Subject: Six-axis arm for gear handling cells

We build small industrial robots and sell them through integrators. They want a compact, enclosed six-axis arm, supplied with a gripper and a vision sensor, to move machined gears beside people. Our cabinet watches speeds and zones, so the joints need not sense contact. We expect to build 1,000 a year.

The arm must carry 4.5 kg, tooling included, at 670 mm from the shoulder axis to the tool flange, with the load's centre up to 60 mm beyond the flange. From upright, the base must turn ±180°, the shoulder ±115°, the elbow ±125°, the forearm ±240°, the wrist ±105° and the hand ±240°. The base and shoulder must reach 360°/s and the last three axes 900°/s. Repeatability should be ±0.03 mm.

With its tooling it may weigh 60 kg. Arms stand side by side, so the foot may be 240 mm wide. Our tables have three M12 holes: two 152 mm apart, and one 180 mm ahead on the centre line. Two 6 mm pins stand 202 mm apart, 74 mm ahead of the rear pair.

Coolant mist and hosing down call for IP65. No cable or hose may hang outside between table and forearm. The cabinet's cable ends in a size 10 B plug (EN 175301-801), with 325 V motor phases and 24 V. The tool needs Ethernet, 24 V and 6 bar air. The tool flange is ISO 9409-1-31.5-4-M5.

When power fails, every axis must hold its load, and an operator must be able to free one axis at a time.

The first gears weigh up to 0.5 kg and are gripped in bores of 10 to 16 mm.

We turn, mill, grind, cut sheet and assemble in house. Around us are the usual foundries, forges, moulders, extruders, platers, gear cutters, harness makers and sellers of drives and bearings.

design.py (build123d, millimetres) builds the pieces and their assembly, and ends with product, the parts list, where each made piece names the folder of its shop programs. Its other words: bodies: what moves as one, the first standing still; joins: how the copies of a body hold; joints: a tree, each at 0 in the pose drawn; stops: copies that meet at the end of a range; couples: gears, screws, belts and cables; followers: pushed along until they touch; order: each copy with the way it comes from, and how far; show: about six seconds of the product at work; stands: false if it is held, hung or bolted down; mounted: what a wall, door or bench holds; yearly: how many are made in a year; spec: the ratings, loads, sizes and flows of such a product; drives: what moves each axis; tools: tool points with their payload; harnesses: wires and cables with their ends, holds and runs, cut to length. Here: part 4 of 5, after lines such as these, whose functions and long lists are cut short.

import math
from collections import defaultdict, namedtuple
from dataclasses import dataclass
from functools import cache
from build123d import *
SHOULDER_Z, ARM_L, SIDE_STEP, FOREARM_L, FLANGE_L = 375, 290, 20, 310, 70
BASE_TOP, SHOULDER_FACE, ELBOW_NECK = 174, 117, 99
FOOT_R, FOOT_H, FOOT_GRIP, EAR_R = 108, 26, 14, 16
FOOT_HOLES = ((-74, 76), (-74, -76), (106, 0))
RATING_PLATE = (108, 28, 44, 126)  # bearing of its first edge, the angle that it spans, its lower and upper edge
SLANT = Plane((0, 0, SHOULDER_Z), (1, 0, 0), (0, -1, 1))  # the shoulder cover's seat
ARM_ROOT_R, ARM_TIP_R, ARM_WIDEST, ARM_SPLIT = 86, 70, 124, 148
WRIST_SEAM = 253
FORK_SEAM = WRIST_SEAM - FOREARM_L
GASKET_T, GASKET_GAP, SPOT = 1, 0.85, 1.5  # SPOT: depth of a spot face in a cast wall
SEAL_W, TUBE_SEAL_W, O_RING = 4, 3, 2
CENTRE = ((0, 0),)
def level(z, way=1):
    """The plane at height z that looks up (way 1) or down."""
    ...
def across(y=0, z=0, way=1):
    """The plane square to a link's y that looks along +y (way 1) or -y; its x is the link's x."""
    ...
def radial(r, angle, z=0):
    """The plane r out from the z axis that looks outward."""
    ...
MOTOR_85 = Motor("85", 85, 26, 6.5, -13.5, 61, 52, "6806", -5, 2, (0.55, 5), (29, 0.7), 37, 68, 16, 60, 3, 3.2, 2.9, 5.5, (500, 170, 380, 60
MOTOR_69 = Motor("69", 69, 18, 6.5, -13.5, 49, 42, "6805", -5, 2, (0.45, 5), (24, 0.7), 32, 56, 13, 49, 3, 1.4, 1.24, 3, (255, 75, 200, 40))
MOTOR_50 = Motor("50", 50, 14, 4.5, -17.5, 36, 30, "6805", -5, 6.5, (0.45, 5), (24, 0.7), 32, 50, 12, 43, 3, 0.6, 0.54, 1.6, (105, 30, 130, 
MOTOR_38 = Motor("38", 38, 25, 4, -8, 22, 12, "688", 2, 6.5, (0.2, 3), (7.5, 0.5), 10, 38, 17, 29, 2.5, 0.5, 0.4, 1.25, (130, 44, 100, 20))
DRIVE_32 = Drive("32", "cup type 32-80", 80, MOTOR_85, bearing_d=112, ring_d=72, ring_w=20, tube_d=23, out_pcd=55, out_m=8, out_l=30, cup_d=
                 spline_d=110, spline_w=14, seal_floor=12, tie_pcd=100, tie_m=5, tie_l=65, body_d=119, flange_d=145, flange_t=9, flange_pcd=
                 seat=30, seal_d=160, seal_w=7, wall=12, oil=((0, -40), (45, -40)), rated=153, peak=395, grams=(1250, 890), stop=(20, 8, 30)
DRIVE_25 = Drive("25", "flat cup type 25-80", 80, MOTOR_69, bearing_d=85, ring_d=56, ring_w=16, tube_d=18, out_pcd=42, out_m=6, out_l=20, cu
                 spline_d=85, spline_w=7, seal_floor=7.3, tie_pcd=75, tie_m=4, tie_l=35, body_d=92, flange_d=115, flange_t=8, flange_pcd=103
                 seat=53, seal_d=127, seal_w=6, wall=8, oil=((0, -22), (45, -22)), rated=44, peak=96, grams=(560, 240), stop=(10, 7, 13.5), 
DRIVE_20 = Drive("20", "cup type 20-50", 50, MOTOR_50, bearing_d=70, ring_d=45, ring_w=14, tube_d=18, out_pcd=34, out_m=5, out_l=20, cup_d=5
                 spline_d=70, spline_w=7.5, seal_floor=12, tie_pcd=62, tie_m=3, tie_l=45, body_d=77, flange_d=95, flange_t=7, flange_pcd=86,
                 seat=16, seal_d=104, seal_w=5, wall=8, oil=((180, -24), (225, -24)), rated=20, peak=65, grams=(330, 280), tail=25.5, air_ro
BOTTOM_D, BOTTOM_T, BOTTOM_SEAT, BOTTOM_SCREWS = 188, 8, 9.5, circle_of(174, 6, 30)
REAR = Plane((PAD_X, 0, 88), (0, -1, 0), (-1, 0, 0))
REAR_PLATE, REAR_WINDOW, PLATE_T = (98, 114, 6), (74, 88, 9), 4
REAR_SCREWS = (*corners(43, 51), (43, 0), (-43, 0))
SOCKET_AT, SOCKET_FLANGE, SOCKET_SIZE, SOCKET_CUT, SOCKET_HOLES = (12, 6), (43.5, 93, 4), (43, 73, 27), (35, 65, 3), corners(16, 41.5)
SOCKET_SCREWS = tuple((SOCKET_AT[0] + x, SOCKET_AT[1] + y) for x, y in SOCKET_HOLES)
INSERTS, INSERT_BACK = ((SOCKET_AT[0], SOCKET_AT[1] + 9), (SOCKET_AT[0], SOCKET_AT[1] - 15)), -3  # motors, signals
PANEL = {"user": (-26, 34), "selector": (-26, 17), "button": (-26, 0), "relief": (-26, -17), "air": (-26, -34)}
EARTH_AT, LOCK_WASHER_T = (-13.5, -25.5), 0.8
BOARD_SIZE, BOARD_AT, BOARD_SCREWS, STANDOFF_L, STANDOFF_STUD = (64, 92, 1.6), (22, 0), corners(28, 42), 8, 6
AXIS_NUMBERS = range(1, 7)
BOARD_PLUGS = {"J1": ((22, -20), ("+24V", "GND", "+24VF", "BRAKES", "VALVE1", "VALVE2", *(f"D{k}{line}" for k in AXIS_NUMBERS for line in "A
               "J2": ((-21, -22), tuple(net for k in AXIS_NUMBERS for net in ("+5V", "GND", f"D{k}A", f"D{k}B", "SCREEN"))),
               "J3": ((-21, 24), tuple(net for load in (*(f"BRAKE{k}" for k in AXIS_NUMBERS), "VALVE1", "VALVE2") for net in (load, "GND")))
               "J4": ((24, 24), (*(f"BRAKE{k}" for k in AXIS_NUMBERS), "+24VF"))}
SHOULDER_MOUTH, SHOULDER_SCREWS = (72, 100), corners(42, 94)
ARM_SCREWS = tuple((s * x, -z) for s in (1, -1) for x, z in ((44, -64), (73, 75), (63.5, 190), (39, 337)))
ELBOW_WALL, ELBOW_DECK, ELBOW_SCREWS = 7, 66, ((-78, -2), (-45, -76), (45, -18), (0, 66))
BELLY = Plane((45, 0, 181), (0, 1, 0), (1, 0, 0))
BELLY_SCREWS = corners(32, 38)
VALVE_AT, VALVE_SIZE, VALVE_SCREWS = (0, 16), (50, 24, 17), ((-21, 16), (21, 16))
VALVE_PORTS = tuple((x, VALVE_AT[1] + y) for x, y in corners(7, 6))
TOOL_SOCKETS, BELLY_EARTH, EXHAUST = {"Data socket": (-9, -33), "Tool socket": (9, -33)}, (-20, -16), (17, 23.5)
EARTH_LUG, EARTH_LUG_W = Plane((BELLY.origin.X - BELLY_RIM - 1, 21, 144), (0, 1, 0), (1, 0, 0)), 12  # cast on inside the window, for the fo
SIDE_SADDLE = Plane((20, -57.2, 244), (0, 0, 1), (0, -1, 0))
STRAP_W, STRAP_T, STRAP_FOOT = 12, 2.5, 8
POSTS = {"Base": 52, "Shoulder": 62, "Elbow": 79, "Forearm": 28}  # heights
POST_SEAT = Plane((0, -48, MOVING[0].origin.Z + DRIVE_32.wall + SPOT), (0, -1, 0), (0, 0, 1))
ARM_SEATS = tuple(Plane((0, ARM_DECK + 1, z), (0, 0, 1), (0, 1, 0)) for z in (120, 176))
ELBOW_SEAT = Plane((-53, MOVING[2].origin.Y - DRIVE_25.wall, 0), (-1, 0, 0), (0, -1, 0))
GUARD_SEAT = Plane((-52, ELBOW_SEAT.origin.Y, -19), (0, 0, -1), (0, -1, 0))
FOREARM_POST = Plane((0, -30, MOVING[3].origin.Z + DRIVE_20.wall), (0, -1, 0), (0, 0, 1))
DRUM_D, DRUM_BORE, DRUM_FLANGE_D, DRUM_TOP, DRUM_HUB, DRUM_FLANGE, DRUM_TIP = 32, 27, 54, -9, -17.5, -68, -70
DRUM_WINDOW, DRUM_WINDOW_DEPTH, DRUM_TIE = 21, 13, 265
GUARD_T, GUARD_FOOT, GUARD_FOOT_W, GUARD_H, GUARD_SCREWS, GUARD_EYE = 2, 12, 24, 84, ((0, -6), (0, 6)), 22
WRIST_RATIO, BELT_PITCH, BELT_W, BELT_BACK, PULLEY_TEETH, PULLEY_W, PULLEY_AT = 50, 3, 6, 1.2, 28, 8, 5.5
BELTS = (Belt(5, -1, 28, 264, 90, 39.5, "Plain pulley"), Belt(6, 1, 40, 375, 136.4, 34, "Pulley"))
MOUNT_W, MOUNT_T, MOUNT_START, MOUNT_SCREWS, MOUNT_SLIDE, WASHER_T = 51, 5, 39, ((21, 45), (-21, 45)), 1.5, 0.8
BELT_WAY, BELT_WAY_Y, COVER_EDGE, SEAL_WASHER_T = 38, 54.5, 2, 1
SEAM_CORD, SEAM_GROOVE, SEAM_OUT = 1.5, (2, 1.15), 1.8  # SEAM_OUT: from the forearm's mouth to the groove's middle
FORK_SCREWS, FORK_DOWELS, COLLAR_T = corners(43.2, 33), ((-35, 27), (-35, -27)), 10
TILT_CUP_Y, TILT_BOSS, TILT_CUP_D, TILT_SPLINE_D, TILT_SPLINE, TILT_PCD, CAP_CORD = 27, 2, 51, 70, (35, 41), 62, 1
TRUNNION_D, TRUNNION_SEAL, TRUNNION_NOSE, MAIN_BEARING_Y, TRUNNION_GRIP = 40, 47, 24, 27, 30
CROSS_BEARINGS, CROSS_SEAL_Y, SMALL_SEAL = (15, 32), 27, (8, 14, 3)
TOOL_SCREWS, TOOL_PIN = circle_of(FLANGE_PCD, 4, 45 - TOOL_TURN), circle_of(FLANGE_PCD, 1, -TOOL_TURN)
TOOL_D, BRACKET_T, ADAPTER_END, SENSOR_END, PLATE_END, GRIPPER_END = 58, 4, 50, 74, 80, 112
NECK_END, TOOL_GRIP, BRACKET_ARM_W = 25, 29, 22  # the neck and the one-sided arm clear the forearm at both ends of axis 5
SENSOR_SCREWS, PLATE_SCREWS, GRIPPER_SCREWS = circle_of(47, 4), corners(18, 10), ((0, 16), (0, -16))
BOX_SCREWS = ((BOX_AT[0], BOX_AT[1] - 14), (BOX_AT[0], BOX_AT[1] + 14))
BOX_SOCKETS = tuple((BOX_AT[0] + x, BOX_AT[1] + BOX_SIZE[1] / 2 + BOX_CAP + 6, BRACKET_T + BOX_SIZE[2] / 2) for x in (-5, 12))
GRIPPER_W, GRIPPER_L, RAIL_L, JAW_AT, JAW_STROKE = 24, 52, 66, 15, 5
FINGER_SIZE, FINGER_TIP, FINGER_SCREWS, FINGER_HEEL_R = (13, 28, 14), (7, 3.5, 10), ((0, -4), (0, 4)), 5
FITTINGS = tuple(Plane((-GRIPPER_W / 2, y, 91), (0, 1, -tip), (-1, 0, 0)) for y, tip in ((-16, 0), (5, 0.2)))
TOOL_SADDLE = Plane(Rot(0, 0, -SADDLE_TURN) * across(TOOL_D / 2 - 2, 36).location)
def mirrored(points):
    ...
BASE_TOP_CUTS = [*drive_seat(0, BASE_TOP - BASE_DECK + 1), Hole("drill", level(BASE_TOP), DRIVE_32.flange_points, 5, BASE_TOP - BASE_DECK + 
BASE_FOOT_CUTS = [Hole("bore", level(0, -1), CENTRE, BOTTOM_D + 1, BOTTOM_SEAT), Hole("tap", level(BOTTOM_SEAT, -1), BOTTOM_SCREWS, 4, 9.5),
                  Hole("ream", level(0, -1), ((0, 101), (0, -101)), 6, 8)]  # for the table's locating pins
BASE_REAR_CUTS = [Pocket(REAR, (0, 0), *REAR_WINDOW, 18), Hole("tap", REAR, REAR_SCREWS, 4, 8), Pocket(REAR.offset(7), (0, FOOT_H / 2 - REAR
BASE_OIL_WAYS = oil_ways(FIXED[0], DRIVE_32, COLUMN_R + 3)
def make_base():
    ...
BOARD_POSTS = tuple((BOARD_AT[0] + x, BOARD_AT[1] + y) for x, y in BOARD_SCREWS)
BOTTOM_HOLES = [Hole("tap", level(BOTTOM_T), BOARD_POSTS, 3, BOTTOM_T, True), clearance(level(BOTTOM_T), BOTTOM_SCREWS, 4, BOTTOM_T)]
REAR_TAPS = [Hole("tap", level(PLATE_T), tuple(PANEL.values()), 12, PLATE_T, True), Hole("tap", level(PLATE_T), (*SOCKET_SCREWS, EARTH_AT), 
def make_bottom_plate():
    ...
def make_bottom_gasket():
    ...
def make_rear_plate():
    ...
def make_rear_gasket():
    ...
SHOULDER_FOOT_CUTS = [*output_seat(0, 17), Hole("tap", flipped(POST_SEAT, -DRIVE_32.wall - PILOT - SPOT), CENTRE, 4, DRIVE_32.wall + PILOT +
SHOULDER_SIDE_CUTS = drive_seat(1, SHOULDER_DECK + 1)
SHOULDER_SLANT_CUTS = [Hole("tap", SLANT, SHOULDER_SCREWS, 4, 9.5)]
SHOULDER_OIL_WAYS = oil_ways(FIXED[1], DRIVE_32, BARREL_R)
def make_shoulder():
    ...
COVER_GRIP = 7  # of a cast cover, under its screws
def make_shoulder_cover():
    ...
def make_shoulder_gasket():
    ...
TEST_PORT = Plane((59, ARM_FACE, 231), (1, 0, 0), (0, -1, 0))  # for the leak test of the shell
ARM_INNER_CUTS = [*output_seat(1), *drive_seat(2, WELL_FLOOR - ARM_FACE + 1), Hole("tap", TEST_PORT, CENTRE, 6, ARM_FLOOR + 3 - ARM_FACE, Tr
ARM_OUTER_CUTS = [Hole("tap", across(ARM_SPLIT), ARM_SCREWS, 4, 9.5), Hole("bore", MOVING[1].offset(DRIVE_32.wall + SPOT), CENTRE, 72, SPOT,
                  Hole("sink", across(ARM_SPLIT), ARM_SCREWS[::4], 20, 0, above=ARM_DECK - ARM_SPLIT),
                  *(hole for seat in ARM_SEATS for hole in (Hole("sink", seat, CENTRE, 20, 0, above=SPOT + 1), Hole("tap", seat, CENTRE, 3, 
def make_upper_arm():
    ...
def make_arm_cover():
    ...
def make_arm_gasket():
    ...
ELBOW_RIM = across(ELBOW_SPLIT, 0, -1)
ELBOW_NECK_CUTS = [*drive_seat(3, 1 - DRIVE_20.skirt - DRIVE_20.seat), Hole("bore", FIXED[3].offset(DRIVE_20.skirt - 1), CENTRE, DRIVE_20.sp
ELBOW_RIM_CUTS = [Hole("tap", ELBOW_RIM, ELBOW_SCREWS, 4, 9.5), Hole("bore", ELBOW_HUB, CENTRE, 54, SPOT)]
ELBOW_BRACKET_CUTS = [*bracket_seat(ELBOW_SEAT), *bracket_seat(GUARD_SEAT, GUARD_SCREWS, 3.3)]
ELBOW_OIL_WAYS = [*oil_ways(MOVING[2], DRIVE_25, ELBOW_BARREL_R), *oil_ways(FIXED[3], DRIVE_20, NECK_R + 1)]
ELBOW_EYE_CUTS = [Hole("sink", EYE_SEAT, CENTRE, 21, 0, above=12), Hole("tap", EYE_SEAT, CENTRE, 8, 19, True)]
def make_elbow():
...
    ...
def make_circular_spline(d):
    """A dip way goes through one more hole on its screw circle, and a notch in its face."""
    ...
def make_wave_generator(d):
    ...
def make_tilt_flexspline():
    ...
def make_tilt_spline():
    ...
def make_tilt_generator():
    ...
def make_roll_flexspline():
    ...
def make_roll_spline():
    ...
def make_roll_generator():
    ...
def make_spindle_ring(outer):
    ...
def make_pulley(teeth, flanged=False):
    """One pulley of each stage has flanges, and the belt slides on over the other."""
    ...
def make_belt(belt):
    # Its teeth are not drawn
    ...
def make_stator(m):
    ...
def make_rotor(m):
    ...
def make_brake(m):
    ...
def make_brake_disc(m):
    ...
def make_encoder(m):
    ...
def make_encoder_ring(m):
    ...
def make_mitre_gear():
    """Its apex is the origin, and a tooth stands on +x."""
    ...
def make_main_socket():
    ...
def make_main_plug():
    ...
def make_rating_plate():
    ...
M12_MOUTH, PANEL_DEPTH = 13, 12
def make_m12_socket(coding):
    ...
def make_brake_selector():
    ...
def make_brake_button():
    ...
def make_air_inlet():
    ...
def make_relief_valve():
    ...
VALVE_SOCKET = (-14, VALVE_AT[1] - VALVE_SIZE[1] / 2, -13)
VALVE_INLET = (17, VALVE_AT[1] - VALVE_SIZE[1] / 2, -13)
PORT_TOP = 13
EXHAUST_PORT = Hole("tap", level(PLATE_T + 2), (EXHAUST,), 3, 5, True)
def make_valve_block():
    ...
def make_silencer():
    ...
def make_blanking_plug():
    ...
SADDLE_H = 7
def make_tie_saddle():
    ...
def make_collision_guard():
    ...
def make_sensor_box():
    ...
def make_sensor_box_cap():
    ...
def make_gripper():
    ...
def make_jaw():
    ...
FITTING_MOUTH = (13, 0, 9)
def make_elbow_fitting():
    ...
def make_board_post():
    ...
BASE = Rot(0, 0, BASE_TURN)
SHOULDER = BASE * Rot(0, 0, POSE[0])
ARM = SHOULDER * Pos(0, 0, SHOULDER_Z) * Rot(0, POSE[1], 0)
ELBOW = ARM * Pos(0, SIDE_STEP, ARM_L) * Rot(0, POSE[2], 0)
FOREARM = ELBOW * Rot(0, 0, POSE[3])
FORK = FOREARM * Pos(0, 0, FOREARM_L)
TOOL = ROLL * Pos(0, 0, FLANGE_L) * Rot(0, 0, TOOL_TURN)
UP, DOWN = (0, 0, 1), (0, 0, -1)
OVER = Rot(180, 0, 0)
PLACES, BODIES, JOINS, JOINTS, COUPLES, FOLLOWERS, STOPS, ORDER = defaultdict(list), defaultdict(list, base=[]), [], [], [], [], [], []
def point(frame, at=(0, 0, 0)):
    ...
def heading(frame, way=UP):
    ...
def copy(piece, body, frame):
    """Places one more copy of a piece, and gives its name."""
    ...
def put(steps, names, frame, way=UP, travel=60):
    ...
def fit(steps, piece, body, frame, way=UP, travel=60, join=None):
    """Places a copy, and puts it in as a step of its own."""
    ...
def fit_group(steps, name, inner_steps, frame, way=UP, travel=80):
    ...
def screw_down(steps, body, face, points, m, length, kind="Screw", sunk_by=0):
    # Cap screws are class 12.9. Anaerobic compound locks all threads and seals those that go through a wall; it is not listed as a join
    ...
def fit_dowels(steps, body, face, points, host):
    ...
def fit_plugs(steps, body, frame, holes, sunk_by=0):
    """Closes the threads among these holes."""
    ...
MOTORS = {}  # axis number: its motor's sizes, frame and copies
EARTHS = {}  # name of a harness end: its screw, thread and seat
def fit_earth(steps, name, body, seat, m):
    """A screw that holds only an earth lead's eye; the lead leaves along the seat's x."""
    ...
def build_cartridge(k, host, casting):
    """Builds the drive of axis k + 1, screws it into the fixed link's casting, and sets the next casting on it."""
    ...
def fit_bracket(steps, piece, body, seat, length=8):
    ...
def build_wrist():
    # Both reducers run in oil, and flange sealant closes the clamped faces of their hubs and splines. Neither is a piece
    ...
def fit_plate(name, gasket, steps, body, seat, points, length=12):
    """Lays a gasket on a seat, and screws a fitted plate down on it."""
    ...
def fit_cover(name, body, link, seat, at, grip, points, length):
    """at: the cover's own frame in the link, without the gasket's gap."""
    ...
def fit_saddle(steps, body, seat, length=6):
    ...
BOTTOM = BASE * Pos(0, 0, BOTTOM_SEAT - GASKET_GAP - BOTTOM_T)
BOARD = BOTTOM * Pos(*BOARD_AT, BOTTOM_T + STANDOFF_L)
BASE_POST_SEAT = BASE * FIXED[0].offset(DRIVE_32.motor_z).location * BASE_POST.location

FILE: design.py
PANEL_BACK = BASE * REAR.offset(GASKET_GAP).location
PANEL_FACE = PANEL_BACK * Pos(0, 0, PLATE_T)
BELLY_BACK = FOREARM * BELLY.offset(GASKET_GAP).location
VALVES = FOREARM * BELLY.location


def build_arm():
    base = fit(ORDER, "Base", "base", BASE)
    fit(ORDER, "Rating plate", "base", BASE, radial(1, RATING_PLATE[0] + RATING_PLATE[1] / 2).z_dir, 30, (base, "glue"))
    put(ORDER, [copy("Foot screw", "base", BASE * Pos(*p, FOOT_GRIP)) for p in FOOT_HOLES], BASE, UP, BASE_TOP)
    shoulder = build_cartridge(0, base, "Shoulder")
    fit_bracket(ORDER, "Base post", "base", BASE_POST_SEAT, 6)
    fit_bracket(ORDER, "Shoulder post", "shoulder", SHOULDER * POST_SEAT.location)
    arm = build_cartridge(1, shoulder, "Upper arm")
    for seat in ARM_SEATS:
        fit_saddle(ORDER, "upper arm", ARM * seat.location * Rot(0, 0, 90), 8)
    screw_down(ORDER, "upper arm", ARM * TEST_PORT.location, CENTRE, 6, 8)
    elbow = build_cartridge(2, arm, "Elbow")
    fit_bracket(ORDER, "Elbow post", "elbow", ELBOW * ELBOW_SEAT.location)
    forearm = build_cartridge(3, elbow, "Forearm")
    fit(ORDER, "Coil guard", "elbow", ELBOW * GUARD_SEAT.location, UP, 100)
    screw_down(ORDER, "elbow", ELBOW * GUARD_SEAT.offset(GUARD_T).location, GUARD_SCREWS, 4, 8, "Button screw")
    fit_bracket(ORDER, "Forearm post", "forearm", FOREARM * FOREARM_POST.location)
    fit_dowels(ORDER, "forearm", FOREARM * Pos(0, 0, WRIST_SEAM), FORK_DOWELS, forearm)
    fit_earth(ORDER, "forearm earth", "forearm", FOREARM * EARTH_LUG.location * Rot(0, 0, 90), 4)
    fit(ORDER, "O-ring wrist", "forearm", FOREARM * Pos(0, 0, WRIST_SEAM - SEAM_GROOVE[1] / 2), UP, 15)
    fit_group(ORDER, "wrist", build_wrist(), FORK, UP, 130)
    screw_down(ORDER, "forearm", FORK * Pos(0, 0, FORK_SEAM + COLLAR_T), FORK_SCREWS, 4, 20)
    fit_plugs(ORDER, "base", BASE, BASE_OIL_WAYS, 3)
    fit_plugs(ORDER, "shoulder", SHOULDER, SHOULDER_OIL_WAYS, 0.5)
    fit_plugs(ORDER, "elbow", ELBOW, ELBOW_OIL_WAYS, 3)
    fit_plugs(ORDER, "elbow", ELBOW, ELBOW_EYE_CUTS)


def close_arm():
    fit(steps := [], "Rear plate", "base", PANEL_BACK)
    for part, piece in (("user", "User socket"), ("selector", "Brake selector"), ("button", "Brake button"), ("relief", "Relief valve"), ("air", "Air inlet")):
        fit(steps, piece, "base", PANEL_FACE * Pos(*PANEL[part]), UP, 20)
    fit_earth(steps, "earth", "base", PANEL_BACK * Pos(*EARTH_AT) * OVER, 4)
    fit(steps, "Main socket", "base", PANEL_FACE * Pos(*SOCKET_AT), UP, 20)
    screw_down(steps, "base", PANEL_FACE * Pos(0, 0, SOCKET_FLANGE[2]), SOCKET_SCREWS, 4, 8, sunk_by=60)
    fit_plate("rear plate", "Rear gasket", steps, "base", BASE * REAR.location, REAR_SCREWS)
    fit(ORDER, "Main plug", "base", PANEL_FACE * Pos(*SOCKET_AT, SOCKET_SIZE[2]), UP, 45)

    fit(steps := [], "Bottom plate", "base", BOTTOM)
    put(steps, [copy("Board post", "base", BOTTOM * Pos(*p, BOTTOM_T)) for p in BOARD_POSTS], BOTTOM, UP, 10)
    fit(steps, "Base board", "base", BOARD, UP, 20)
    screw_down(steps, "base", BOARD * Pos(0, 0, BOARD_SIZE[2]), BOARD_SCREWS, 3, 6, "Button screw")
    fit_plate("bottom plate", "Bottom gasket", steps, "base", BASE * level(BOTTOM_SEAT, -1).location, BOTTOM_SCREWS)

    fit(steps := [], "Forearm plate", "forearm", BELLY_BACK)
    fit(steps, "Valve gasket", "forearm", VALVES, DOWN, 20)
    block = fit(steps, "Valve block", "forearm", VALVES, DOWN, 20)
    screw_down(steps, "forearm", BELLY_BACK * Pos(0, 0, PLATE_T), VALVE_SCREWS, 4, 12, "Button screw")
    put(steps, [copy(piece, "forearm", BELLY_BACK * Pos(*p, PLATE_T)) for piece, p in TOOL_SOCKETS.items()], BELLY_BACK, UP, 15)
    fit(steps, "Silencer", "forearm", VALVES * EXHAUST_PORT.plane.location * Pos(*EXHAUST), UP, 15)
    for port in VALVE_PORTS[2:]:  # the second valve is spare; its push-in collets grip the plugs
        fit(steps, "Blanking plug", "forearm", VALVES * Pos(*port, PORT_TOP), UP, 20, (block, "press"))
    fit_earth(steps, "plate earth", "forearm", BELLY_BACK * Pos(*BELLY_EARTH) * Rot(0, 0, -90) * OVER, 4)
    fit_plate("forearm plate", "Forearm gasket", steps, "forearm", FOREARM * BELLY.location, BELLY_SCREWS, 10)

    fit_cover("Shoulder", "shoulder", SHOULDER, SLANT, SLANT.location, COVER_GRIP, SHOULDER_SCREWS, 16)
    fit_cover("Arm", "upper arm", ARM, across(ARM_SPLIT), Pos(), COVER_GRIP, ARM_SCREWS, 16)
    fit_cover("Elbow", "elbow", ELBOW, ELBOW_RIM, Pos(), 3, ELBOW_SCREWS, 12)


def mount_tool():
    fit(steps := [], "Box bracket", "flange", TOOL)
    put(steps, [copy(piece, "flange", TOOL) for piece in ("Sensor box", "Sensor box cap")], TOOL, UP, 20)
    screw_down(steps, "flange", TOOL * OVER, mirrored(BOX_SCREWS), 4, 10, "Button screw")
    fit_group(ORDER, "sensor box", steps, TOOL, UP, 20)
    fit(ORDER, "Tool adapter", "flange", TOOL, UP, 20)
    screw_down(ORDER, "flange", TOOL * Pos(0, 0, TOOL_GRIP), TOOL_SCREWS, 5, 35)
    fit(ORDER, "Collision guard", "flange", TOOL, UP, 20)
    screw_down(ORDER, "flange", TOOL * Pos(0, 0, ADAPTER_END + 5), SENSOR_SCREWS, 4, 12)
    jaws = [TOOL * Rot(0, 0, turned) * Pos(0, JAW_AT, GRIPPER_END + 1) for turned in (0, 180)]
    put(steps := [], [copy("Gripper", "flange", TOOL), *(copy("Jaw", f"jaw {k}", frame) for k, frame in enumerate(jaws, 1))], TOOL)
    fit(steps, "Gripper plate", "flange", TOOL, DOWN, 20)
    screw_down(steps, "flange", TOOL * Pos(0, 0, PLATE_END - 3) * OVER, GRIPPER_SCREWS, 4, 8, "Button screw")
    fit_group(ORDER, "gripper", steps, TOOL, UP, 20)
    screw_down(ORDER, "flange", TOOL * Pos(0, 0, PLATE_END), PLATE_SCREWS, 4, 12)
    put(ORDER, [copy("Elbow fitting", "flange", TOOL * port.location) for port in FITTINGS], TOOL, (-1, 0, 0), 15)
    for k, frame in enumerate(jaws, 1):
        fit(ORDER, "Finger", f"jaw {k}", frame, UP, 30)
        screw_down(ORDER, f"jaw {k}", frame * Pos(0, 0, 7), FINGER_SCREWS, 3, 12)
        JOINTS.append({"name": f"grip {k}", "type": "slide", "on": "flange", "moves": f"jaw {k}", "at": point(frame), "axis": heading(frame, (0, 1, 0)), "range": [0, JAW_STROKE]})
    fit_saddle(ORDER, "forearm", FOREARM * SIDE_SADDLE.location)
    fit_saddle(ORDER, "flange", TOOL * TOOL_SADDLE.location)


build_arm()
close_arm()
mount_tool()


# ================================================================ wiring
# The cabinet holds the six servo drivers and the stop circuit, which cuts the drivers and the brake rail. It feeds the main socket:
#   325 V bus, three phases a motor: 5.5 A to axes 1 and 2, 3 A to axis 3, 1.6 A to axis 4, 1.25 A to axes 5 and 6; harness Arm
#   24 V, 2.5 A through F1 on the base board: six brakes of 0.3 A through D1 to D6 or the selector and button, two valves of 0.04 A; harnesses Panel, Release, Arm
#   5 V, 1 A from U1 on the base board: six encoders of 0.08 A, each with a screened RS-485 pair to its driver; harnesses Arm, Panel
#   the screens meet on the base board, which bonds them to the base through its posts and passes them on to the main socket
# Each motor's earth lead passes an earth screw on its end shield on the way to the stator. The rear plate has a screw of its own, from which
# one more lead goes to the forearm's casting and on to its plate. Their gauges keep the longest under 0.1 ohm
# The user socket takes Ethernet and 24 V, 0.2 A to the vision sensor, and the air inlet 6 bar to the valves and the gripper; harnesses Arm, Tool
# Should the hose leak, the relief valve on the rear plate vents the sealed shell
def end(on, by, frame, at, out, row=(0, 1, 0), **words):
    return {"on": on, "by": by, "at": point(frame, at), "out": heading(frame, out), "row": heading(frame, row), **words}


def contacts(on, by, frame, at, count, columns, pitch, **words):
    """The terminals on the back of a panel part."""
    rows = math.ceil(count / columns)
    grid = lambda k: (at[0] + pitch * (k % columns - (columns - 1) / 2), at[1] + pitch * (k // columns - (rows - 1) / 2), at[2])
    return end(on, by, frame, at, DOWN, pins={str(k + 1): point(frame, grid(k)) for k in range(count)}, **words)


def tie(on, seat, at, along=(1, 0, 0)):
    return {"tie": on, "at": point(seat, at), "along": heading(seat, along)}


def via(frame, *points):
    return [point(frame, p) for p in points]


def coil(frame, radius, first, last, z0, z1):
    """Points of a helix round the frame's z, anticlockwise from one bearing to another."""
    bearings = range(first, last + 1, 45)
    return [point(frame * Rot(0, 0, bearing), (radius, 0, z0 + (z1 - z0) * (bearing - first) / (last - first))) for bearing in bearings]


def hose(start, finish, colour="black"):
    return {"kind": f"{colour} torsion PU robot hose 4x2.5", "d": 4, "from": start, "to": finish}


def earth_leads(gauge, *pins):
    return [["PE", a, b, f"AWG{gauge} green-yellow PTFE 600 V"] for a, b in zip(pins, pins[1:])]


# For each motor: the hold that its branches leave, the gauge of its phases, and the lengths to stator, brake, encoder and earth screw
MOTOR_BRANCHES = (("base", 20, (185, 150, 150, 110)), ("shoulder", 20, (125, 115, 105, 155)), ("arm tip", 22, (100, 95, 90, 135)), ("elbow", 24, (80, 65, 75, 70)),
                  ("forearm", 24, (115, 125, 140, 110)), ("forearm", 24, (75, 60, 75, 80)))


def arm_harness():
    """The lines inside the arm. Between two ties they lie loose and greased; the leads to each plate let it be held off to plug them.

    A loop in the shoulder takes up a part of axis 1's turn by bending, and one under the elbow's cover spreads that of axis 3.
    The sleeved coil on the drum takes up axis 4's, so that nothing twists in that axis's tube.
    From that tube to the forearm's tie the bundle is too short to reach the belts.
    """
    on_post = lambda link, seat, bundle: tie(f"{link} post-1", seat, (STRAP_FOOT - (STRAP_T + bundle) / 2, 0, POSTS[link] - 4), (0, 1, 0))
    ends = {"drives": contacts("Main socket-1", "ferrule", PANEL_BACK, (*INSERTS[0], INSERT_BACK), 25, 6, 5, after="@rear plate"),
            "user": contacts("User socket-1", "spring", PANEL_FACE, (*PANEL["user"], 5 - PANEL_DEPTH), 7, 3, 2.2),
            "air": end("Air inlet-1", "fitting", PANEL_FACE, (*PANEL["air"], -PANEL_DEPTH), DOWN, after="@rear plate"),
            **{name: end(screw, f"ring M{m}", seat, (0, 0, 0), (1, 0, 0), UP) for name, (screw, m, seat) in EARTHS.items()},
            "encoders": {"board": "Base board-1", "ref": "J2"}, "coils": {"board": "Base board-1", "ref": "J3"},
            "valves": end("Valve block-1", "JST GH 4", VALVES, VALVE_SOCKET, (0, -1, 0), (1, 0, 0)),
            "manifold": end("Valve block-1", "fitting", VALVES, VALVE_INLET, (0, -1, 0), (1, 0, 0)),
            **{name: contacts(f"{piece}-1", "spring", BELLY_BACK, (*at, PLATE_T + 5 - PANEL_DEPTH), 4, 2, 2.5) for name, (piece, at) in zip(("data", "supply"), TOOL_SOCKETS.items())}}
    ends["data"]["pins"]["shell"] = point(BELLY_BACK * Pos(*TOOL_SOCKETS["Data socket"]), (0, 4, PLATE_T + 5 - PANEL_DEPTH))
    drum = FOREARM * Rot(0, 0, DRUM_TIE)
    holds = {"base": on_post("Base", BASE_POST_SEAT, 13),
             "shoulder": on_post("Shoulder", SHOULDER * POST_SEAT.location, 12.5),
             **{name: tie(f"Tie saddle-{k + 1}", ARM * ARM_SEATS[k].location, (0, 0, SADDLE_H + 5.5)) for k, name in enumerate(("arm root", "arm tip"))},
             "elbow": on_post("Elbow", ELBOW * ELBOW_SEAT.location, 10.5),
             "guard": tie("Coil guard-1", ELBOW * GUARD_SEAT.location, (GUARD_FOOT + (GUARD_T + 10.5) / 2, GUARD_EYE, GUARD_H - 4), (0, 1, 0)),
             "drum": tie("Harness drum-1", drum, (DRUM_D / 2 + 5, 0, DRUM_FLANGE + 5), (0, 1, 0)),
             "forearm": on_post("Forearm", FOREARM * FOREARM_POST.location, 10.5)}
    runs = [["base", 670, *via(BASE, (26, 36, 46), (38, 12, 44), (28, -6, 38), (8, -3, 44), (0, 0, 65), (0, 0, 140), (0, 0, 222)),
             *via(SHOULDER, (3, 7, 243), (-6, 26, 254)), *coil(SHOULDER, 42, 160, 565, 257, 275), "shoulder"],
            ["shoulder", 475, *via(SHOULDER, (28, -46, 282), (42, -42, 310), (30, -38, 348), (8, -22, 371), (0, 8, SHOULDER_Z), (0, 80, SHOULDER_Z)),
             *via(ARM, (0, 164, 0), (0, 188, 14), (0, 193, 42), (0, 184, 82)), "arm root"],
            ["arm root", 57, "arm tip"],
            ["arm tip", 440, *via(ARM, (0, 182, 235), (0, 181, 270), (0, 168, 288), (0, 140, ARM_L)),
             *via(ELBOW, (0, 36, 0), (-8, 18, -1), (-17, 0, -2), (-12, -26, -1), (2, -46, 8), (0, -55, 30), (-26, -55, 38), (-49, -44, 26)), "elbow"],
            ["elbow", 53, "guard"],
            {"via": ["guard", 555, *coil(FOREARM, 27, 300, 1290, -39, -62), "drum"], "cover": "braid"},
            ["drum", 340, *via(drum, (12, 14, -63), (-3, 15, -62), (-9, 6, -56), (-5, 0, -44)),
             *via(FOREARM, (0, 0, -28), (0, 0, 10), (0, 2, 124), (-12, 4, 141), (-30, -2, 143), (-35, -18, 143), (-24, -30, 145)), "forearm"],
            ["base", 165, *via(BASE, (-30, 34, 42), (-32, 0, 40), (-42, -22, 62)), "drives"], ["base", 140, *via(BASE, (-30, 30, 34), (-34, 0, 30)), "earth"], ["base", 130, *via(BASE, (-28, 52, 34), (-30, 24, 34)), "air"],
            ["base", 175, *via(BASE, (-30, 56, 50), (-34, 60, 95), (-46, 46, 122)), "user"],
            ["base", 170, *via(BASE, (-30, 40, 40), (-48, 5, 30), (-36, -28, 40), (-10, -26, 50)), "encoders"], ["base", 125, *via(BASE, (-30, 46, 36), (-34, 24, 30), (-12, 22, 46)), "coils"],
            ["forearm", 105, "valves"], ["forearm", 125, "manifold"], ["forearm", 110, "data"], ["forearm", 100, "supply"],
            ["forearm", 110, "forearm earth"], ["forearm", 95, "plate earth"]]
    wires = [*earth_leads(18, "drives.25", "earth.1", "forearm earth.1", "plate earth.1"),
             *([net, f"coils.{12 + k}", f"valves.{k}", f"AWG26 {colour} PTFE", 0.05] for k, (net, colour) in enumerate((("VALVE1", "white"), ("GND", "blue"), ("VALVE2", "grey"), ("GND", "blue")), 1))]
    wires += [[net, f"user.{k + 5}", f"supply.{2 * k - 1}", f"AWG26 {colour} PTFE", 0.2] for k, (net, colour) in enumerate((("USER24V", "brown"), ("USER0V", "blue")), 1)]
    cables = [hose("air", "manifold", "blue"),
              {"kind": "4x0.08 screened twisted-pair robot cable with drain wire", "d": 2.6, "from": "user", "to": "data",
               "cores": [*([net, str(k), str(k), colour, 0.02] for k, (net, colour) in enumerate((("TD+", "yellow"), ("RD+", "white"), ("TD-", "orange"), ("RD-", "blue")), 1)),
                         ["USER SCREEN", "5", "shell", "black", 0.02]]}]
    for k, (hold, gauge, lengths) in enumerate(MOTOR_BRANCHES, 1):
        unit, m = MOTORS[k], MOTORS[k]["m"]
        sockets = (("stator", "Micro-Fit 2x2", m.power_socket, {"amps": 8.5}), ("brake", "JST PH 2", m.brake_socket, {}), ("encoder", "JST GH 5", m.encoder_socket, {}))
        for (part, plug, mouth, rating), length in zip(sockets, lengths):
            ends[f"{part} {k}"] = end(unit[part], plug, unit["frame"], mouth, (1, 0, 0), keyed="a numbered sleeve, and the length of its branch", **rating)
            runs.append([hold, length, f"{part} {k}"])
        for pin, (net, colour) in enumerate(((f"U{k}", "black"), (f"V{k}", "brown"), (f"W{k}", "grey")), 1):
            wires.append([net, f"drives.{4 * k - 4 + pin}", f"stator {k}.{pin}", f"AWG{gauge} {colour} PTFE 600 V", m.amps])
        runs.append([hold, lengths[3], f"frame {k}"])
        wires += earth_leads(20, f"drives.{4 * k}", f"frame {k}.1", f"stator {k}.4")
        wires += [[net, f"coils.{2 * k - 2 + pin}", f"brake {k}.{pin}", f"AWG26 {colour} PTFE", 0.3] for pin, (net, colour) in enumerate(((f"BRAKE{k}", "red"), ("GND", "blue")), 1)]
        cores = zip(BOARD_PLUGS["J2"][1][5 * k - 5:], ("red", "blue", "white", "green", "black"))
        cables.append({"kind": "4x0.08 screened twisted-pair robot cable with drain wire", "d": 2.4, "from": "encoders", "to": f"encoder {k}",
                       "cores": [[net, str(5 * k - 5 + pin), str(pin), colour, 0.08] for pin, (net, colour) in enumerate(cores, 1)]})
    return {"name": "Arm", "after": "@wrist", "ends": ends, "holds": holds, "runs": runs, "wires": wires, "cables": cables}


def panel_harnesses():
    """From the main socket and the brake controls to the base board."""
    nets = BOARD_PLUGS["J1"][1]
    size = lambda net: ("AWG26 white PTFE", 0.05) if net[0] == "V" else ("AWG22 blue PTFE", 1) if net == "GND" else ("AWG22 red PTFE", 2)
    cores = [[net, str(k), str(k), {"A": "white", "B": "green"}.get(net[-1], "black"), 0.05] for k, net in enumerate(nets, 1) if net[0] in "DS"]
    panel = {"name": "Panel", "after": "@wrist",
             "ends": {"signals": contacts("Main socket-1", "ferrule", PANEL_BACK, (*INSERTS[1], INSERT_BACK), len(nets), 7, 3.6), "board": {"board": "Base board-1", "ref": "J1"}},
             "runs": [{"via": ["signals", 215, *via(BASE, (-44, -34, 62), (-14, -60, 48), (30, -52, 54)), "board"], "cover": "ties"}],
             "wires": [[net, f"signals.{k}", f"board.{k}", *size(net)] for k, net in enumerate(nets, 1) if net[0] not in "DS"],
             "cables": [{"kind": "12x0.08 screened twisted-pair cable with drain wire", "d": 4, "from": "signals", "to": "board", "cores": cores}]}
    release = {"name": "Release", "after": "@wrist",
               "ends": {"selector": contacts("Brake selector-1", "solder", PANEL_FACE, (*PANEL["selector"], -PANEL_DEPTH), 7, 3, 2.2),
                        "button": contacts("Brake button-1", "solder", PANEL_FACE, (*PANEL["button"], -PANEL_DEPTH), 2, 2, 4), "board": {"board": "Base board-1", "ref": "J4"}},
               "holds": {"fork": {"at": point(BASE, (-48, 38, 70)), "along": heading(BASE, (2, 1, -2))}},
               "runs": [["selector", 55, "fork"], ["button", 40, "fork"], ["fork", 135, *via(BASE, (5, 44, 50)), "board"]],
               "wires": [*([f"BRAKE{k}", f"selector.{k}", f"board.{k}", "AWG26 orange PTFE", 0.3] for k in AXIS_NUMBERS),
                         ["+24VF", "board.7", "button.1", "AWG26 red PTFE", 0.3], ["RELEASE", "button.2", "selector.7", "AWG26 red PTFE", 0.3]]}
    return panel, release


def tool_harness():
    """The loop outside: over the forearm to the vision sensor and the gripper."""
    ends = {**{f"arm {k}": end(f"{piece}-1", "M12 4", BELLY_BACK, (*at, PLATE_T + M12_MOUTH), UP, keyed=f"{coding} coding", exit=heading(BELLY_BACK, (-1, 1, 0)))
               for k, coding, (piece, at) in zip((1, 2), "DA", TOOL_SOCKETS.items())},
            **{f"sensor {k}": end("Sensor box cap-1", "M12 4", TOOL, at, (0, 1, 0), UP, keyed=f"{coding} coding") for k, coding, at in zip((1, 2), "DA", BOX_SOCKETS)},
            **{f"valve {k}": end("Valve block-1", "fitting", VALVES, (*at, PORT_TOP), UP) for k, at in enumerate(VALVE_PORTS[:2], 1)},
            **{f"gripper {k}": end(f"Elbow fitting-{k}", "fitting", TOOL * port.location, FITTING_MOUTH, (1, 0, 0)) for k, port in enumerate(FITTINGS, 1)}}
    holds = {"side": tie("Tie saddle-3", FOREARM * SIDE_SADDLE.location, (0, 0, SADDLE_H + 6), (0, 1, 0)),
             "tool": tie("Tie saddle-4", TOOL * TOOL_SADDLE.location, (0, 0, SADDLE_H + 6), (0, 1, 0)),
             "sleeve end": {"at": point(FORK, (-52, -58, -94)), "along": heading(FORK, (-22, 33, -20))}}
    runs = [["arm 1", 142, "side"], ["arm 2", 150, "side"], ["valve 1", 140, "side"], ["valve 2", 122, "side"],
            {"via": ["side", 90, *via(FORK, (-22, -77, -70)), "sleeve end"], "cover": "grey sleeve"},
            {"via": ["sleeve end", 365, *via(FORK, (-70, -20, -109), (-80, 23, -100), (-85, 57, -78), (-86, 74, -49), (-78, 84, -4), (-66, 76, 26), (-58, 58, 54)), "tool"], "cover": "ties"},
            # The sensor's cables go with the hoses through the tool's tie, which takes the pull off their plugs
            ["tool", 196, *via(TOOL, (14, 42, 58), (-24, 72, 54), (-60, 98, 32), (-82, 100, 22)), "sensor 1"], ["tool", 172, *via(TOOL, (16, 42, 56), (-16, 66, 60), (-50, 90, 48), (-70, 96, 28)), "sensor 2"],
            ["tool", 112, *via(TOOL, (8, 38, 72), (-18, 28, 88)), "gripper 1"], ["tool", 95, *via(TOOL, (8, 38, 70)), "gripper 2"]]
    cables = [{"kind": "green Cat5e robot cable", "d": 4.6, "from": "arm 1", "to": "sensor 1"}, {"kind": "black sensor robot cable", "d": 4.5, "from": "arm 2", "to": "sensor 2", "amps": 0.2},
              hose("valve 1", "gripper 1"), hose("valve 2", "gripper 2")]
    return {"name": "Tool", "ends": ends, "holds": holds, "runs": runs, "cables": cables}


HARNESSES = [arm_harness(), *panel_harnesses(), tool_harness()]


def copies(name, piece):
    return [place * piece for place in PLACES[name]]


if __name__ == "__main__":
    assembly = Compound(children=[
        *copies("Base", make_base()),  # Base
        *copies("Rating plate", make_rating_plate()),  # Rating plate
        *copies("Foot screw", make_foot_screw()),  # Foot screw
        *copies("Output ring 32", make_output_ring(DRIVE_32)),  # Output ring 32
        *copies("Bearing ring 32", make_bearing_ring(DRIVE_32)),  # Bearing ring 32
        *copies("Cable tube 32", make_cable_tube(DRIVE_32)),  # Cable tube 32
        *copies("Flexspline 32", make_flexspline(DRIVE_32)),  # Flexspline 32
        *copies("Gear housing 32", make_gear_housing(DRIVE_32)),  # Gear housing 32
        *copies("Circular spline 32", make_circular_spline(DRIVE_32)),  # Circular spline 32
        *copies("O-ring 32", make_o_ring(DRIVE_32.spline_d)),  # O-ring 32
        *copies("Motor housing 32", make_motor_housing(DRIVE_32)),  # Motor housing 32
        *copies("Shaft seal 30", make_shaft_seal(MOTOR_85)),  # Shaft seal 30
        *copies("Wave washer 42", make_wave_washer(MOTOR_85)),  # Wave washer 42
        *copies("Stator 85", make_stator(MOTOR_85)),  # Stator 85
        *copies("Rotor shaft 32", make_rotor_shaft(DRIVE_32)),  # Rotor shaft 32
        *copies("Rotor 85", make_rotor(MOTOR_85)),  # Rotor 85
        *copies("End shield 32", make_end_shield(DRIVE_32)),  # End shield 32
        *copies("Retaining ring 30", make_retaining_ring(MOTOR_85)),  # Retaining ring 30
        *copies("Brake 85", make_brake(MOTOR_85)),  # Brake 85
        *copies("Brake disc 85", make_brake_disc(MOTOR_85)),  # Brake disc 85
        *copies("Encoder 85", make_encoder(MOTOR_85)),  # Encoder 85
        *copies("Encoder ring 85", make_encoder_ring(MOTOR_85)),  # Encoder ring 85
        *copies("Wave generator 32", make_wave_generator(DRIVE_32)),  # Wave generator 32
        *copies("Tube seal 32", make_tube_seal(DRIVE_32)),  # Tube seal 32
        *copies("Tube bush 23", make_tube_bush(DRIVE_32)),  # Tube bush 23
        *copies("Tube liner 32", make_tube_liner(DRIVE_32)),  # Tube liner 32
        *copies("Oil plug", make_oil_plug()),  # Oil plug
        *copies("Stop buffer 32", make_stop_buffer(DRIVE_32)),  # Stop buffer 32

        *copies("Stop buffer 25", make_stop_buffer(DRIVE_25)),  # Stop buffer 25
        *copies("Drag ring", make_drag_ring()),  # Drag ring
        *copies("Shoulder", make_shoulder()),  # Shoulder
        *copies("Joint seal 32", make_joint_seal(DRIVE_32)),  # Joint seal 32
        *copies("Screw ring 32", make_screw_ring(DRIVE_32)),  # Screw ring 32
        *copies("Base post", make_harness_post("Base")),  # Base post
        *copies("Shoulder post", make_harness_post("Shoulder")),  # Shoulder post
        *copies("Upper arm", make_upper_arm()),  # Upper arm
        *copies("Tie saddle", make_tie_saddle()),  # Tie saddle
        *copies("Output ring 25", make_output_ring(DRIVE_25)),  # Output ring 25
        *copies("Bearing ring 25", make_bearing_ring(DRIVE_25)),  # Bearing ring 25
        *copies("Cable tube 25", make_cable_tube(DRIVE_25)),  # Cable tube 25
        *copies("Flexspline 25", make_flexspline(DRIVE_25)),  # Flexspline 25
        *copies("Gear housing 25", make_gear_housing(DRIVE_25)),  # Gear housing 25
        *copies("Circular spline 25", make_circular_spline(DRIVE_25)),  # Circular spline 25
        *copies("O-ring 25", make_o_ring(DRIVE_25.spline_d)),  # O-ring 25
        *copies("Motor housing 25", make_motor_housing(DRIVE_25)),  # Motor housing 25
        *copies("Shaft seal 25", make_shaft_seal(MOTOR_69)),  # Shaft seal 25
        *copies("Wave washer 37", make_wave_washer(MOTOR_69)),  # Wave washer 37
        *copies("Stator 69", make_stator(MOTOR_69)),  # Stator 69
        *copies("Rotor shaft 25", make_rotor_shaft(DRIVE_25)),  # Rotor shaft 25
        *copies("Rotor 69", make_rotor(MOTOR_69)),  # Rotor 69
        *copies("End shield 25", make_end_shield(DRIVE_25)),  # End shield 25
        *copies("Retaining ring 25", make_retaining_ring(MOTOR_69)),  # Retaining ring 25
        *copies("Brake 69", make_brake(MOTOR_69)),  # Brake 69
        *copies("Brake disc 69", make_brake_disc(MOTOR_69)),  # Brake disc 69
        *copies("Encoder 69", make_encoder(MOTOR_69)),  # Encoder 69
        *copies("Encoder ring 69", make_encoder_ring(MOTOR_69)),  # Encoder ring 69
        *copies("Wave generator 25", make_wave_generator(DRIVE_25)),  # Wave generator 25
        *copies("Tube seal 25", make_tube_seal(DRIVE_25)),  # Tube seal 25
        *copies("Tube bush 18", make_tube_bush(DRIVE_25)),  # Tube bush 18
        *copies("Tube liner 25", make_tube_liner(DRIVE_25)),  # Tube liner 25
        *copies("Elbow", make_elbow()),  # Elbow
        *copies("Joint seal 25", make_joint_seal(DRIVE_25)),  # Joint seal 25
        *copies("Screw ring 25", make_screw_ring(DRIVE_25)),  # Screw ring 25
        *copies("Elbow post", make_harness_post("Elbow")),  # Elbow post
        *copies("Coil guard", make_coil_guard()),  # Coil guard
        *copies("Harness drum", make_harness_drum()),  # Harness drum
        *copies("Output ring 20", make_output_ring(DRIVE_20)),  # Output ring 20
        *copies("Bearing ring 20", make_bearing_ring(DRIVE_20)),  # Bearing ring 20
        *copies("Cable tube 20", make_cable_tube(DRIVE_20)),  # Cable tube 20
        *copies("Flexspline 20", make_flexspline(DRIVE_20)),  # Flexspline 20
        *copies("Gear housing 20", make_gear_housing(DRIVE_20)),  # Gear housing 20
        *copies("Circular spline 20", make_circular_spline(DRIVE_20)),  # Circular spline 20
        *copies("O-ring 20", make_o_ring(DRIVE_20.spline_d)),  # O-ring 20
        *copies("Motor housing 20", make_motor_housing(DRIVE_20)),  # Motor housing 20
        *copies("Stator 50", make_stator(MOTOR_50)),  # Stator 50
        *copies("Rotor shaft 20", make_rotor_shaft(DRIVE_20)),  # Rotor shaft 20
        *copies("Rotor 50", make_rotor(MOTOR_50)),  # Rotor 50
        *copies("End shield 20", make_end_shield(DRIVE_20)),  # End shield 20
        *copies("Brake 50", make_brake(MOTOR_50)),  # Brake 50
        *copies("Brake disc 50", make_brake_disc(MOTOR_50)),  # Brake disc 50
        *copies("Encoder 50", make_encoder(MOTOR_50)),  # Encoder 50
        *copies("Encoder ring 50", make_encoder_ring(MOTOR_50)),  # Encoder ring 50
        *copies("Wave generator 20", make_wave_generator(DRIVE_20)),  # Wave generator 20
        *copies("Tube seal 20", make_tube_seal(DRIVE_20)),  # Tube seal 20
        *copies("Tube liner 20", make_tube_liner(DRIVE_20)),  # Tube liner 20
        *copies("Forearm", make_forearm()),  # Forearm
        *copies("Joint seal 20", make_joint_seal(DRIVE_20)),  # Joint seal 20
        *copies("Screw ring 20", make_screw_ring(DRIVE_20)),  # Screw ring 20
        *copies("Forearm post", make_harness_post("Forearm")),  # Forearm post
        *copies("Wrist fork", make_wrist_fork()),  # Wrist fork
        *copies("Bearing bush", make_bearing_bush()),  # Bearing bush
        *copies("Shaft seal 40", make_lip_seal(TRUNNION_D, TRUNNION_SEAL, SEAL_W)),  # Shaft seal 40
        *copies("Tilting body", make_tilting_body()),  # Tilting body
        *copies("Roll shaft", make_roll_shaft()),  # Roll shaft
        *copies("Mitre gear", make_mitre_gear()),  # Mitre gear
        *copies("Wave generator roll", make_roll_generator()),  # Wave generator roll
        *copies("Circular spline roll", make_roll_spline()),  # Circular spline roll
        *copies("Wrist nose", make_wrist_nose()),  # Wrist nose
        *copies("Tool flange", make_tool_flange()),  # Tool flange
        *copies("Clamp sleeve", make_clamp_sleeve()),  # Clamp sleeve
        *copies("Flexspline roll", make_roll_flexspline()),  # Flexspline roll
        *copies("Trunnion", make_trunnion()),  # Trunnion
        *copies("Shaft seal 8", make_lip_seal(*SMALL_SEAL)),  # Shaft seal 8
        *copies("Cross shaft", make_cross_shaft()),  # Cross shaft
        *copies("Tilt hub", make_tilt_hub()),  # Tilt hub
        *copies("Flexspline tilt", make_tilt_flexspline()),  # Flexspline tilt
        *copies("Circular spline tilt", make_tilt_spline()),  # Circular spline tilt
        *copies("Input shaft", make_input_shaft()),  # Input shaft
        *copies("Wave generator tilt", make_tilt_generator()),  # Wave generator tilt
        *copies("Gear cap", make_gear_cap()),  # Gear cap
        *copies("O-ring cap", make_o_ring(TILT_SPLINE_D, CAP_CORD)),  # O-ring cap
        *copies("Pulley 28", make_pulley(PULLEY_TEETH, flanged=True)),  # Pulley 28
        *copies("Plain pulley 28", make_pulley(PULLEY_TEETH)),  # Plain pulley 28
        *copies("Motor housing wrist", make_wrist_motor_housing()),  # Motor housing wrist
        *copies("Wave washer 16", make_wave_washer(MOTOR_38)),  # Wave washer 16
        *copies("Stator 38", make_stator(MOTOR_38)),  # Stator 38
        *copies("Rotor shaft wrist", make_wrist_rotor_shaft()),  # Rotor shaft wrist
        *copies("Rotor 38", make_rotor(MOTOR_38)),  # Rotor 38
        *copies("End shield wrist", make_wrist_end_shield()),  # End shield wrist
        *copies("Retaining ring 8", make_retaining_ring(MOTOR_38)),  # Retaining ring 8
        *copies("Brake 38", make_brake(MOTOR_38)),  # Brake 38
        *copies("Brake disc 38", make_brake_disc(MOTOR_38)),  # Brake disc 38
        *copies("Encoder 38", make_encoder(MOTOR_38)),  # Encoder 38
        *copies("Encoder ring 38", make_encoder_ring(MOTOR_38)),  # Encoder ring 38
        *copies("Motor plate 5", make_motor_plate(BELTS[0])),  # Motor plate 5
        *copies("Belt 264", make_belt(BELTS[0])),  # Belt 264
        *copies("Wrist gasket", make_wrist_gasket()),  # Wrist gasket
        *copies("Sealing washer", make_ring(3.1, 5.7, SEAL_WASHER_T)),  # Sealing washer
        *copies("O-ring wrist", make_seam_ring()),  # O-ring wrist
        *copies("Wrist cover", make_wrist_cover()),  # Wrist cover
        *copies("Motor plate 6", make_motor_plate(BELTS[1])),  # Motor plate 6
        *copies("Pulley 40", make_pulley(BELTS[1].teeth)),  # Pulley 40
        *copies("Belt 375", make_belt(BELTS[1])),  # Belt 375
        *copies("Casting plug", make_screw_plug(10, 8)),  # Casting plug
        *copies("Eye plug", make_screw_plug(8, 8)),  # Eye plug
        *copies("Rear plate", make_rear_plate()),  # Rear plate
        *copies("User socket", make_m12_socket("A")),  # User socket
        *copies("Brake selector", make_brake_selector()),  # Brake selector
        *copies("Brake button", make_brake_button()),  # Brake button
        *copies("Relief valve", make_relief_valve()),  # Relief valve
        *copies("Air inlet", make_air_inlet()),  # Air inlet
        *copies("Main socket", make_main_socket()),  # Main socket
        *copies("Rear gasket", make_rear_gasket()),  # Rear gasket
        *copies("Main plug", make_main_plug()),  # Main plug
        *copies("Bottom plate", make_bottom_plate()),  # Bottom plate
        *copies("Board post", make_board_post()),  # Board post
        *copies("Base board", make_base_board()),  # Base board
        *copies("Bottom gasket", make_bottom_gasket()),  # Bottom gasket
        *copies("Forearm plate", make_forearm_plate()),  # Forearm plate
        *copies("Valve gasket", make_valve_gasket()),  # Valve gasket
        *copies("Valve block", make_valve_block()),  # Valve block
        *copies("Data socket", make_m12_socket("D")),  # Data socket
        *copies("Tool socket", make_m12_socket("A")),  # Tool socket
        *copies("Silencer", make_silencer()),  # Silencer
        *copies("Blanking plug", make_blanking_plug()),  # Blanking plug
        *copies("Forearm gasket", make_forearm_gasket()),  # Forearm gasket
        *copies("Shoulder gasket", make_shoulder_gasket()),  # Shoulder gasket
        *copies("Shoulder cover", make_shoulder_cover()),  # Shoulder cover
        *copies("Arm gasket", make_arm_gasket()),  # Arm gasket
        *copies("Arm cover", make_arm_cover()),  # Arm cover
        *copies("Elbow gasket", make_elbow_gasket()),  # Elbow gasket
        *copies("Elbow cover", make_elbow_cover()),  # Elbow cover
        *copies("Box bracket", make_box_bracket()),  # Box bracket
        *copies("Sensor box", make_sensor_box()),  # Sensor box
        *copies("Sensor box cap", make_sensor_box_cap()),  # Sensor box cap
        *copies("Tool adapter", make_tool_adapter()),  # Tool adapter
        *copies("Collision guard", make_collision_guard()),  # Collision guard
        *copies("Gripper", make_gripper()),  # Gripper
        *copies("Jaw", make_jaw()),  # Jaw
        *copies("Gripper plate", make_gripper_plate()),  # Gripper plate
        *copies("Elbow fitting", make_elbow_fitting()),  # Elbow fitting
        *copies("Finger", make_finger()),  # Finger
        *copies("Bearing 2008 inner ring", make_spindle_ring(False)),  # Bearing 2008 inner ring
        *copies("Bearing 2008 outer ring", make_spindle_ring(True)),  # Bearing 2008 outer ring
        *copies("Bearing 6805 inner ring", make_inner_ring("6805")),  # Bearing 6805 inner ring
        *copies("Bearing 6805 outer ring", make_outer_ring("6805")),  # Bearing 6805 outer ring
        *copies("Bearing 6806 inner ring", make_inner_ring("6806")),  # Bearing 6806 inner ring
        *copies("Bearing 6806 outer ring", make_outer_ring("6806")),  # Bearing 6806 outer ring
        *copies("Bearing 6808 inner ring", make_inner_ring("6808")),  # Bearing 6808 inner ring
        *copies("Bearing 6808 outer ring", make_outer_ring("6808")),  # Bearing 6808 outer ring
        *copies("Bearing 684 inner ring", make_inner_ring("684")),  # Bearing 684 inner ring
        *copies("Bearing 684 outer ring", make_outer_ring("684")),  # Bearing 684 outer ring
        *copies("Bearing 688 inner ring", make_inner_ring("688")),  # Bearing 688 inner ring
        *copies("Bearing 688 outer ring", make_outer_ring("688")),  # Bearing 688 outer ring
        *copies("Bearing 695 inner ring", make_inner_ring("695")),  # Bearing 695 inner ring
        *copies("Bearing 695 outer ring", make_outer_ring("695")),  # Bearing 695 outer ring
        *copies("Bearing 698 inner ring", make_inner_ring("698")),  # Bearing 698 inner ring
        *copies("Bearing 698 outer ring", make_outer_ring("698")),  # Bearing 698 outer ring
        *copies("Button screw M3x10", make_button_screw(3, 10)),  # Button screw M3x10
        *copies("Button screw M3x6", make_button_screw(3, 6)),  # Button screw M3x6
        *copies("Button screw M3x8", make_button_screw(3, 8)),  # Button screw M3x8
        *copies("Button screw M4x10", make_button_screw(4, 10)),  # Button screw M4x10
        *copies("Button screw M4x12", make_button_screw(4, 12)),  # Button screw M4x12
        *copies("Button screw M4x6", make_button_screw(4, 6)),  # Button screw M4x6
        *copies("Button screw M4x8", make_button_screw(4, 8)),  # Button screw M4x8
        *copies("Button screw M5x10", make_button_screw(5, 10)),  # Button screw M5x10
        *copies("Coiled pin 2x12", make_coiled_pin()),  # Coiled pin 2x12
        *copies("Dowel 4x10", make_pin(4, 10)),  # Dowel 4x10
        *copies("Dowel 5x14", make_pin(5, 14)),  # Dowel 5x14
        *copies("Earth lock washer M3", make_ring(3.2, 6, LOCK_WASHER_T)),  # Earth lock washer M3
        *copies("Earth lock washer M4", make_ring(4.3, 8, LOCK_WASHER_T)),  # Earth lock washer M4
        *copies("Earth stud M3", make_screw(3, 6)),  # Earth stud M3
        *copies("Earth stud M4", make_screw(4, 6)),  # Earth stud M4
        *copies("Pin 2x12", make_pin(2, 12)),  # Pin 2x12
        *copies("Screw M2.5x28", make_screw(2.5, 28)),  # Screw M2.5x28
        *copies("Screw M3x10", make_screw(3, 10)),  # Screw M3x10
        *copies("Screw M3x12", make_screw(3, 12)),  # Screw M3x12
        *copies("Screw M3x16", make_screw(3, 16)),  # Screw M3x16
        *copies("Screw M3x20", make_screw(3, 20)),  # Screw M3x20
        *copies("Screw M3x22", make_screw(3, 22)),  # Screw M3x22
        *copies("Screw M3x25", make_screw(3, 25)),  # Screw M3x25
        *copies("Screw M3x45", make_screw(3, 45)),  # Screw M3x45
        *copies("Screw M3x50", make_screw(3, 50)),  # Screw M3x50
        *copies("Screw M4x12", make_screw(4, 12)),  # Screw M4x12
        *copies("Screw M4x16", make_screw(4, 16)),  # Screw M4x16
        *copies("Screw M4x20", make_screw(4, 20)),  # Screw M4x20
        *copies("Screw M4x35", make_screw(4, 35)),  # Screw M4x35
        *copies("Screw M4x8", make_screw(4, 8)),  # Screw M4x8
        *copies("Screw M5x20", make_screw(5, 20)),  # Screw M5x20
        *copies("Screw M5x35", make_screw(5, 35)),  # Screw M5x35
        *copies("Screw M5x65", make_screw(5, 65)),  # Screw M5x65
        *copies("Screw M6x20", make_screw(6, 20)),  # Screw M6x20
        *copies("Screw M6x25", make_screw(6, 25)),  # Screw M6x25
        *copies("Screw M6x8", make_screw(6, 8)),  # Screw M6x8
        *copies("Screw M8x16", make_screw(8, 16)),  # Screw M8x16
        *copies("Screw M8x30", make_screw(8, 30)),  # Screw M8x30
        *copies("Set screw M4x6", make_screw_plug(4, 6)),  # Set screw M4x6
        *copies("Shim 10x13", make_shim(10, 13)),  # Shim 10x13
        *copies("Shim 20x25", make_shim(20, 25)),  # Shim 20x25
        *copies("Shim 30x33", make_shim(30, 33)),  # Shim 30x33
        *copies("Shim 32x35.5", make_shim(32, 35.5)),  # Shim 32x35.5
        *copies("Shim 6x11", make_shim(6, 11)),  # Shim 6x11
        *copies("Shim 7x9", make_shim(7, 9)),  # Shim 7x9
        *copies("Shim 8x11", make_shim(8, 11)),  # Shim 8x11
        *copies("Washer M4", make_ring(4.3, 9, WASHER_T)),  # Washer M4
    ])


# ================================================================ product
YELLOW, WRIST_GREY = "#f7a800 paint", "#b4b4b0 aluminium"
CAST, BAR, SHEET, SHAFT_STEEL, PLATE_STEEL = "aluminium A356", "aluminium 6061-T6", "aluminium 5052-H32", "alloy steel 42CrMo4", "structural steel S355"
PIECES = {}


def made(name, material, finish, *cuts):
    PIECES[name] = {"folder": name.lower().replace(" ", "_"), "material": material, "finish": finish, "threads": threads(*cuts)}


def bought(name, what, finish=None, material="steel", grams=None, tapped=()):
    PIECES[name] = {"bought": what, **({"finish": finish, "material": material, "grams": grams, "threads": list(tapped)} if finish else {})}


# The castings are heat treated to T6 before they are machined
made("Base", CAST, YELLOW, *BASE_TOP_CUTS, *BASE_FOOT_CUTS, *BASE_REAR_CUTS, *BASE_OIL_WAYS)
made("Shoulder", CAST, YELLOW, *SHOULDER_FOOT_CUTS, *SHOULDER_SIDE_CUTS, *SHOULDER_SLANT_CUTS, *SHOULDER_OIL_WAYS)
made("Upper arm", CAST, YELLOW, *ARM_INNER_CUTS, *ARM_OUTER_CUTS)
made("Elbow", CAST, YELLOW, *ELBOW_NECK_CUTS, *ELBOW_RIM_CUTS, *ELBOW_BRACKET_CUTS, *ELBOW_OIL_WAYS, *ELBOW_EYE_CUTS)
made("Forearm", CAST, YELLOW, *FOREARM_ROOT_CUTS, *FOREARM_END_CUTS, *FOREARM_BELLY_CUTS, *FOREARM_SIDE_CUTS)
for link in ("Shoulder", "Arm", "Elbow"):
    made(f"{link} cover", CAST, YELLOW)
for link in ("Bottom", "Rear", "Shoulder", "Arm", "Elbow", "Forearm", "Valve", "Wrist"):
    made(f"{link} gasket", "rubber NBR", "black rubber")
made("Bottom plate", "mild steel S235", "zinc steel", *BOTTOM_HOLES)
made("Rear plate", SHEET, "#232323 aluminium", *REAR_TAPS)
made("Forearm plate", SHEET, "aluminium", *BELLY_TAPS)
made("Harness drum", BAR, "aluminium", *DRUM_HOLES)
made("Coil guard", SHEET, "aluminium")
for link in POSTS:
    made(f"{link} post", PLATE_STEEL, "zinc steel")
for d in (DRIVE_32, DRIVE_25):
    made(f"Stop buffer {d.name}", SHEET, "aluminium")
made("Drag ring", PLATE_STEEL, "blackened steel")
made("Base board", "FR4", "green plastic")
made("Wrist fork", BAR, WRIST_GREY, *FORK_SIDE_CUTS)
made("Wrist cover", BAR, WRIST_GREY)
made("Tilting body", "aluminium 7075-T6", WRIST_GREY, *TILT_SIDE_CUTS, *TILT_FRONT_CUTS, *TILT_OIL_WAYS)
made("Wrist nose", "aluminium 7075-T6", WRIST_GREY)
for name in ("Tilt hub", "Bearing bush", "Trunnion", "Input shaft", "Cross shaft", "Roll shaft"):
    made(name, SHAFT_STEEL, "steel")
made("Gear cap", "steel C45", "blackened steel", *GEAR_CAP_CUTS)
made("Clamp sleeve", "steel C45", "blackened steel")
for belt in BELTS:
    made(f"Motor plate {belt.number}", BAR, "aluminium", *motor_plate_holes(belt))
    bought(f"Belt {belt.length}", f"timing belt HTD {belt.length}-3M-{BELT_W}", "black rubber", "rubber", round(belt.length / 70, 1))
    bought(f"Pulley {belt.teeth}", f"timing pulley HTD 3M, {belt.teeth} teeth, D bore 7", "aluminium", "aluminium", round(belt.teeth ** 2 / 80))
bought(f"Plain pulley {PULLEY_TEETH}", f"timing pulley HTD 3M, {PULLEY_TEETH} teeth, without flanges, D bore 7", "aluminium", "aluminium", 9)
made("Tool flange", "stainless steel 303", "stainless steel", *TOOL_FLANGE_CUTS)
made("Motor housing wrist", BAR, "aluminium")
made("End shield wrist", BAR, "aluminium", *WRIST_SHIELD_CUTS)
made("Rotor shaft wrist", SHAFT_STEEL, "steel")
made("Tool adapter", BAR, "#857c70 aluminium", *TOOL_ADAPTER_CUTS)
made("Gripper plate", BAR, "aluminium")
made("Box bracket", "aluminium 7075-T6", "aluminium")
made("Finger", BAR, "aluminium")
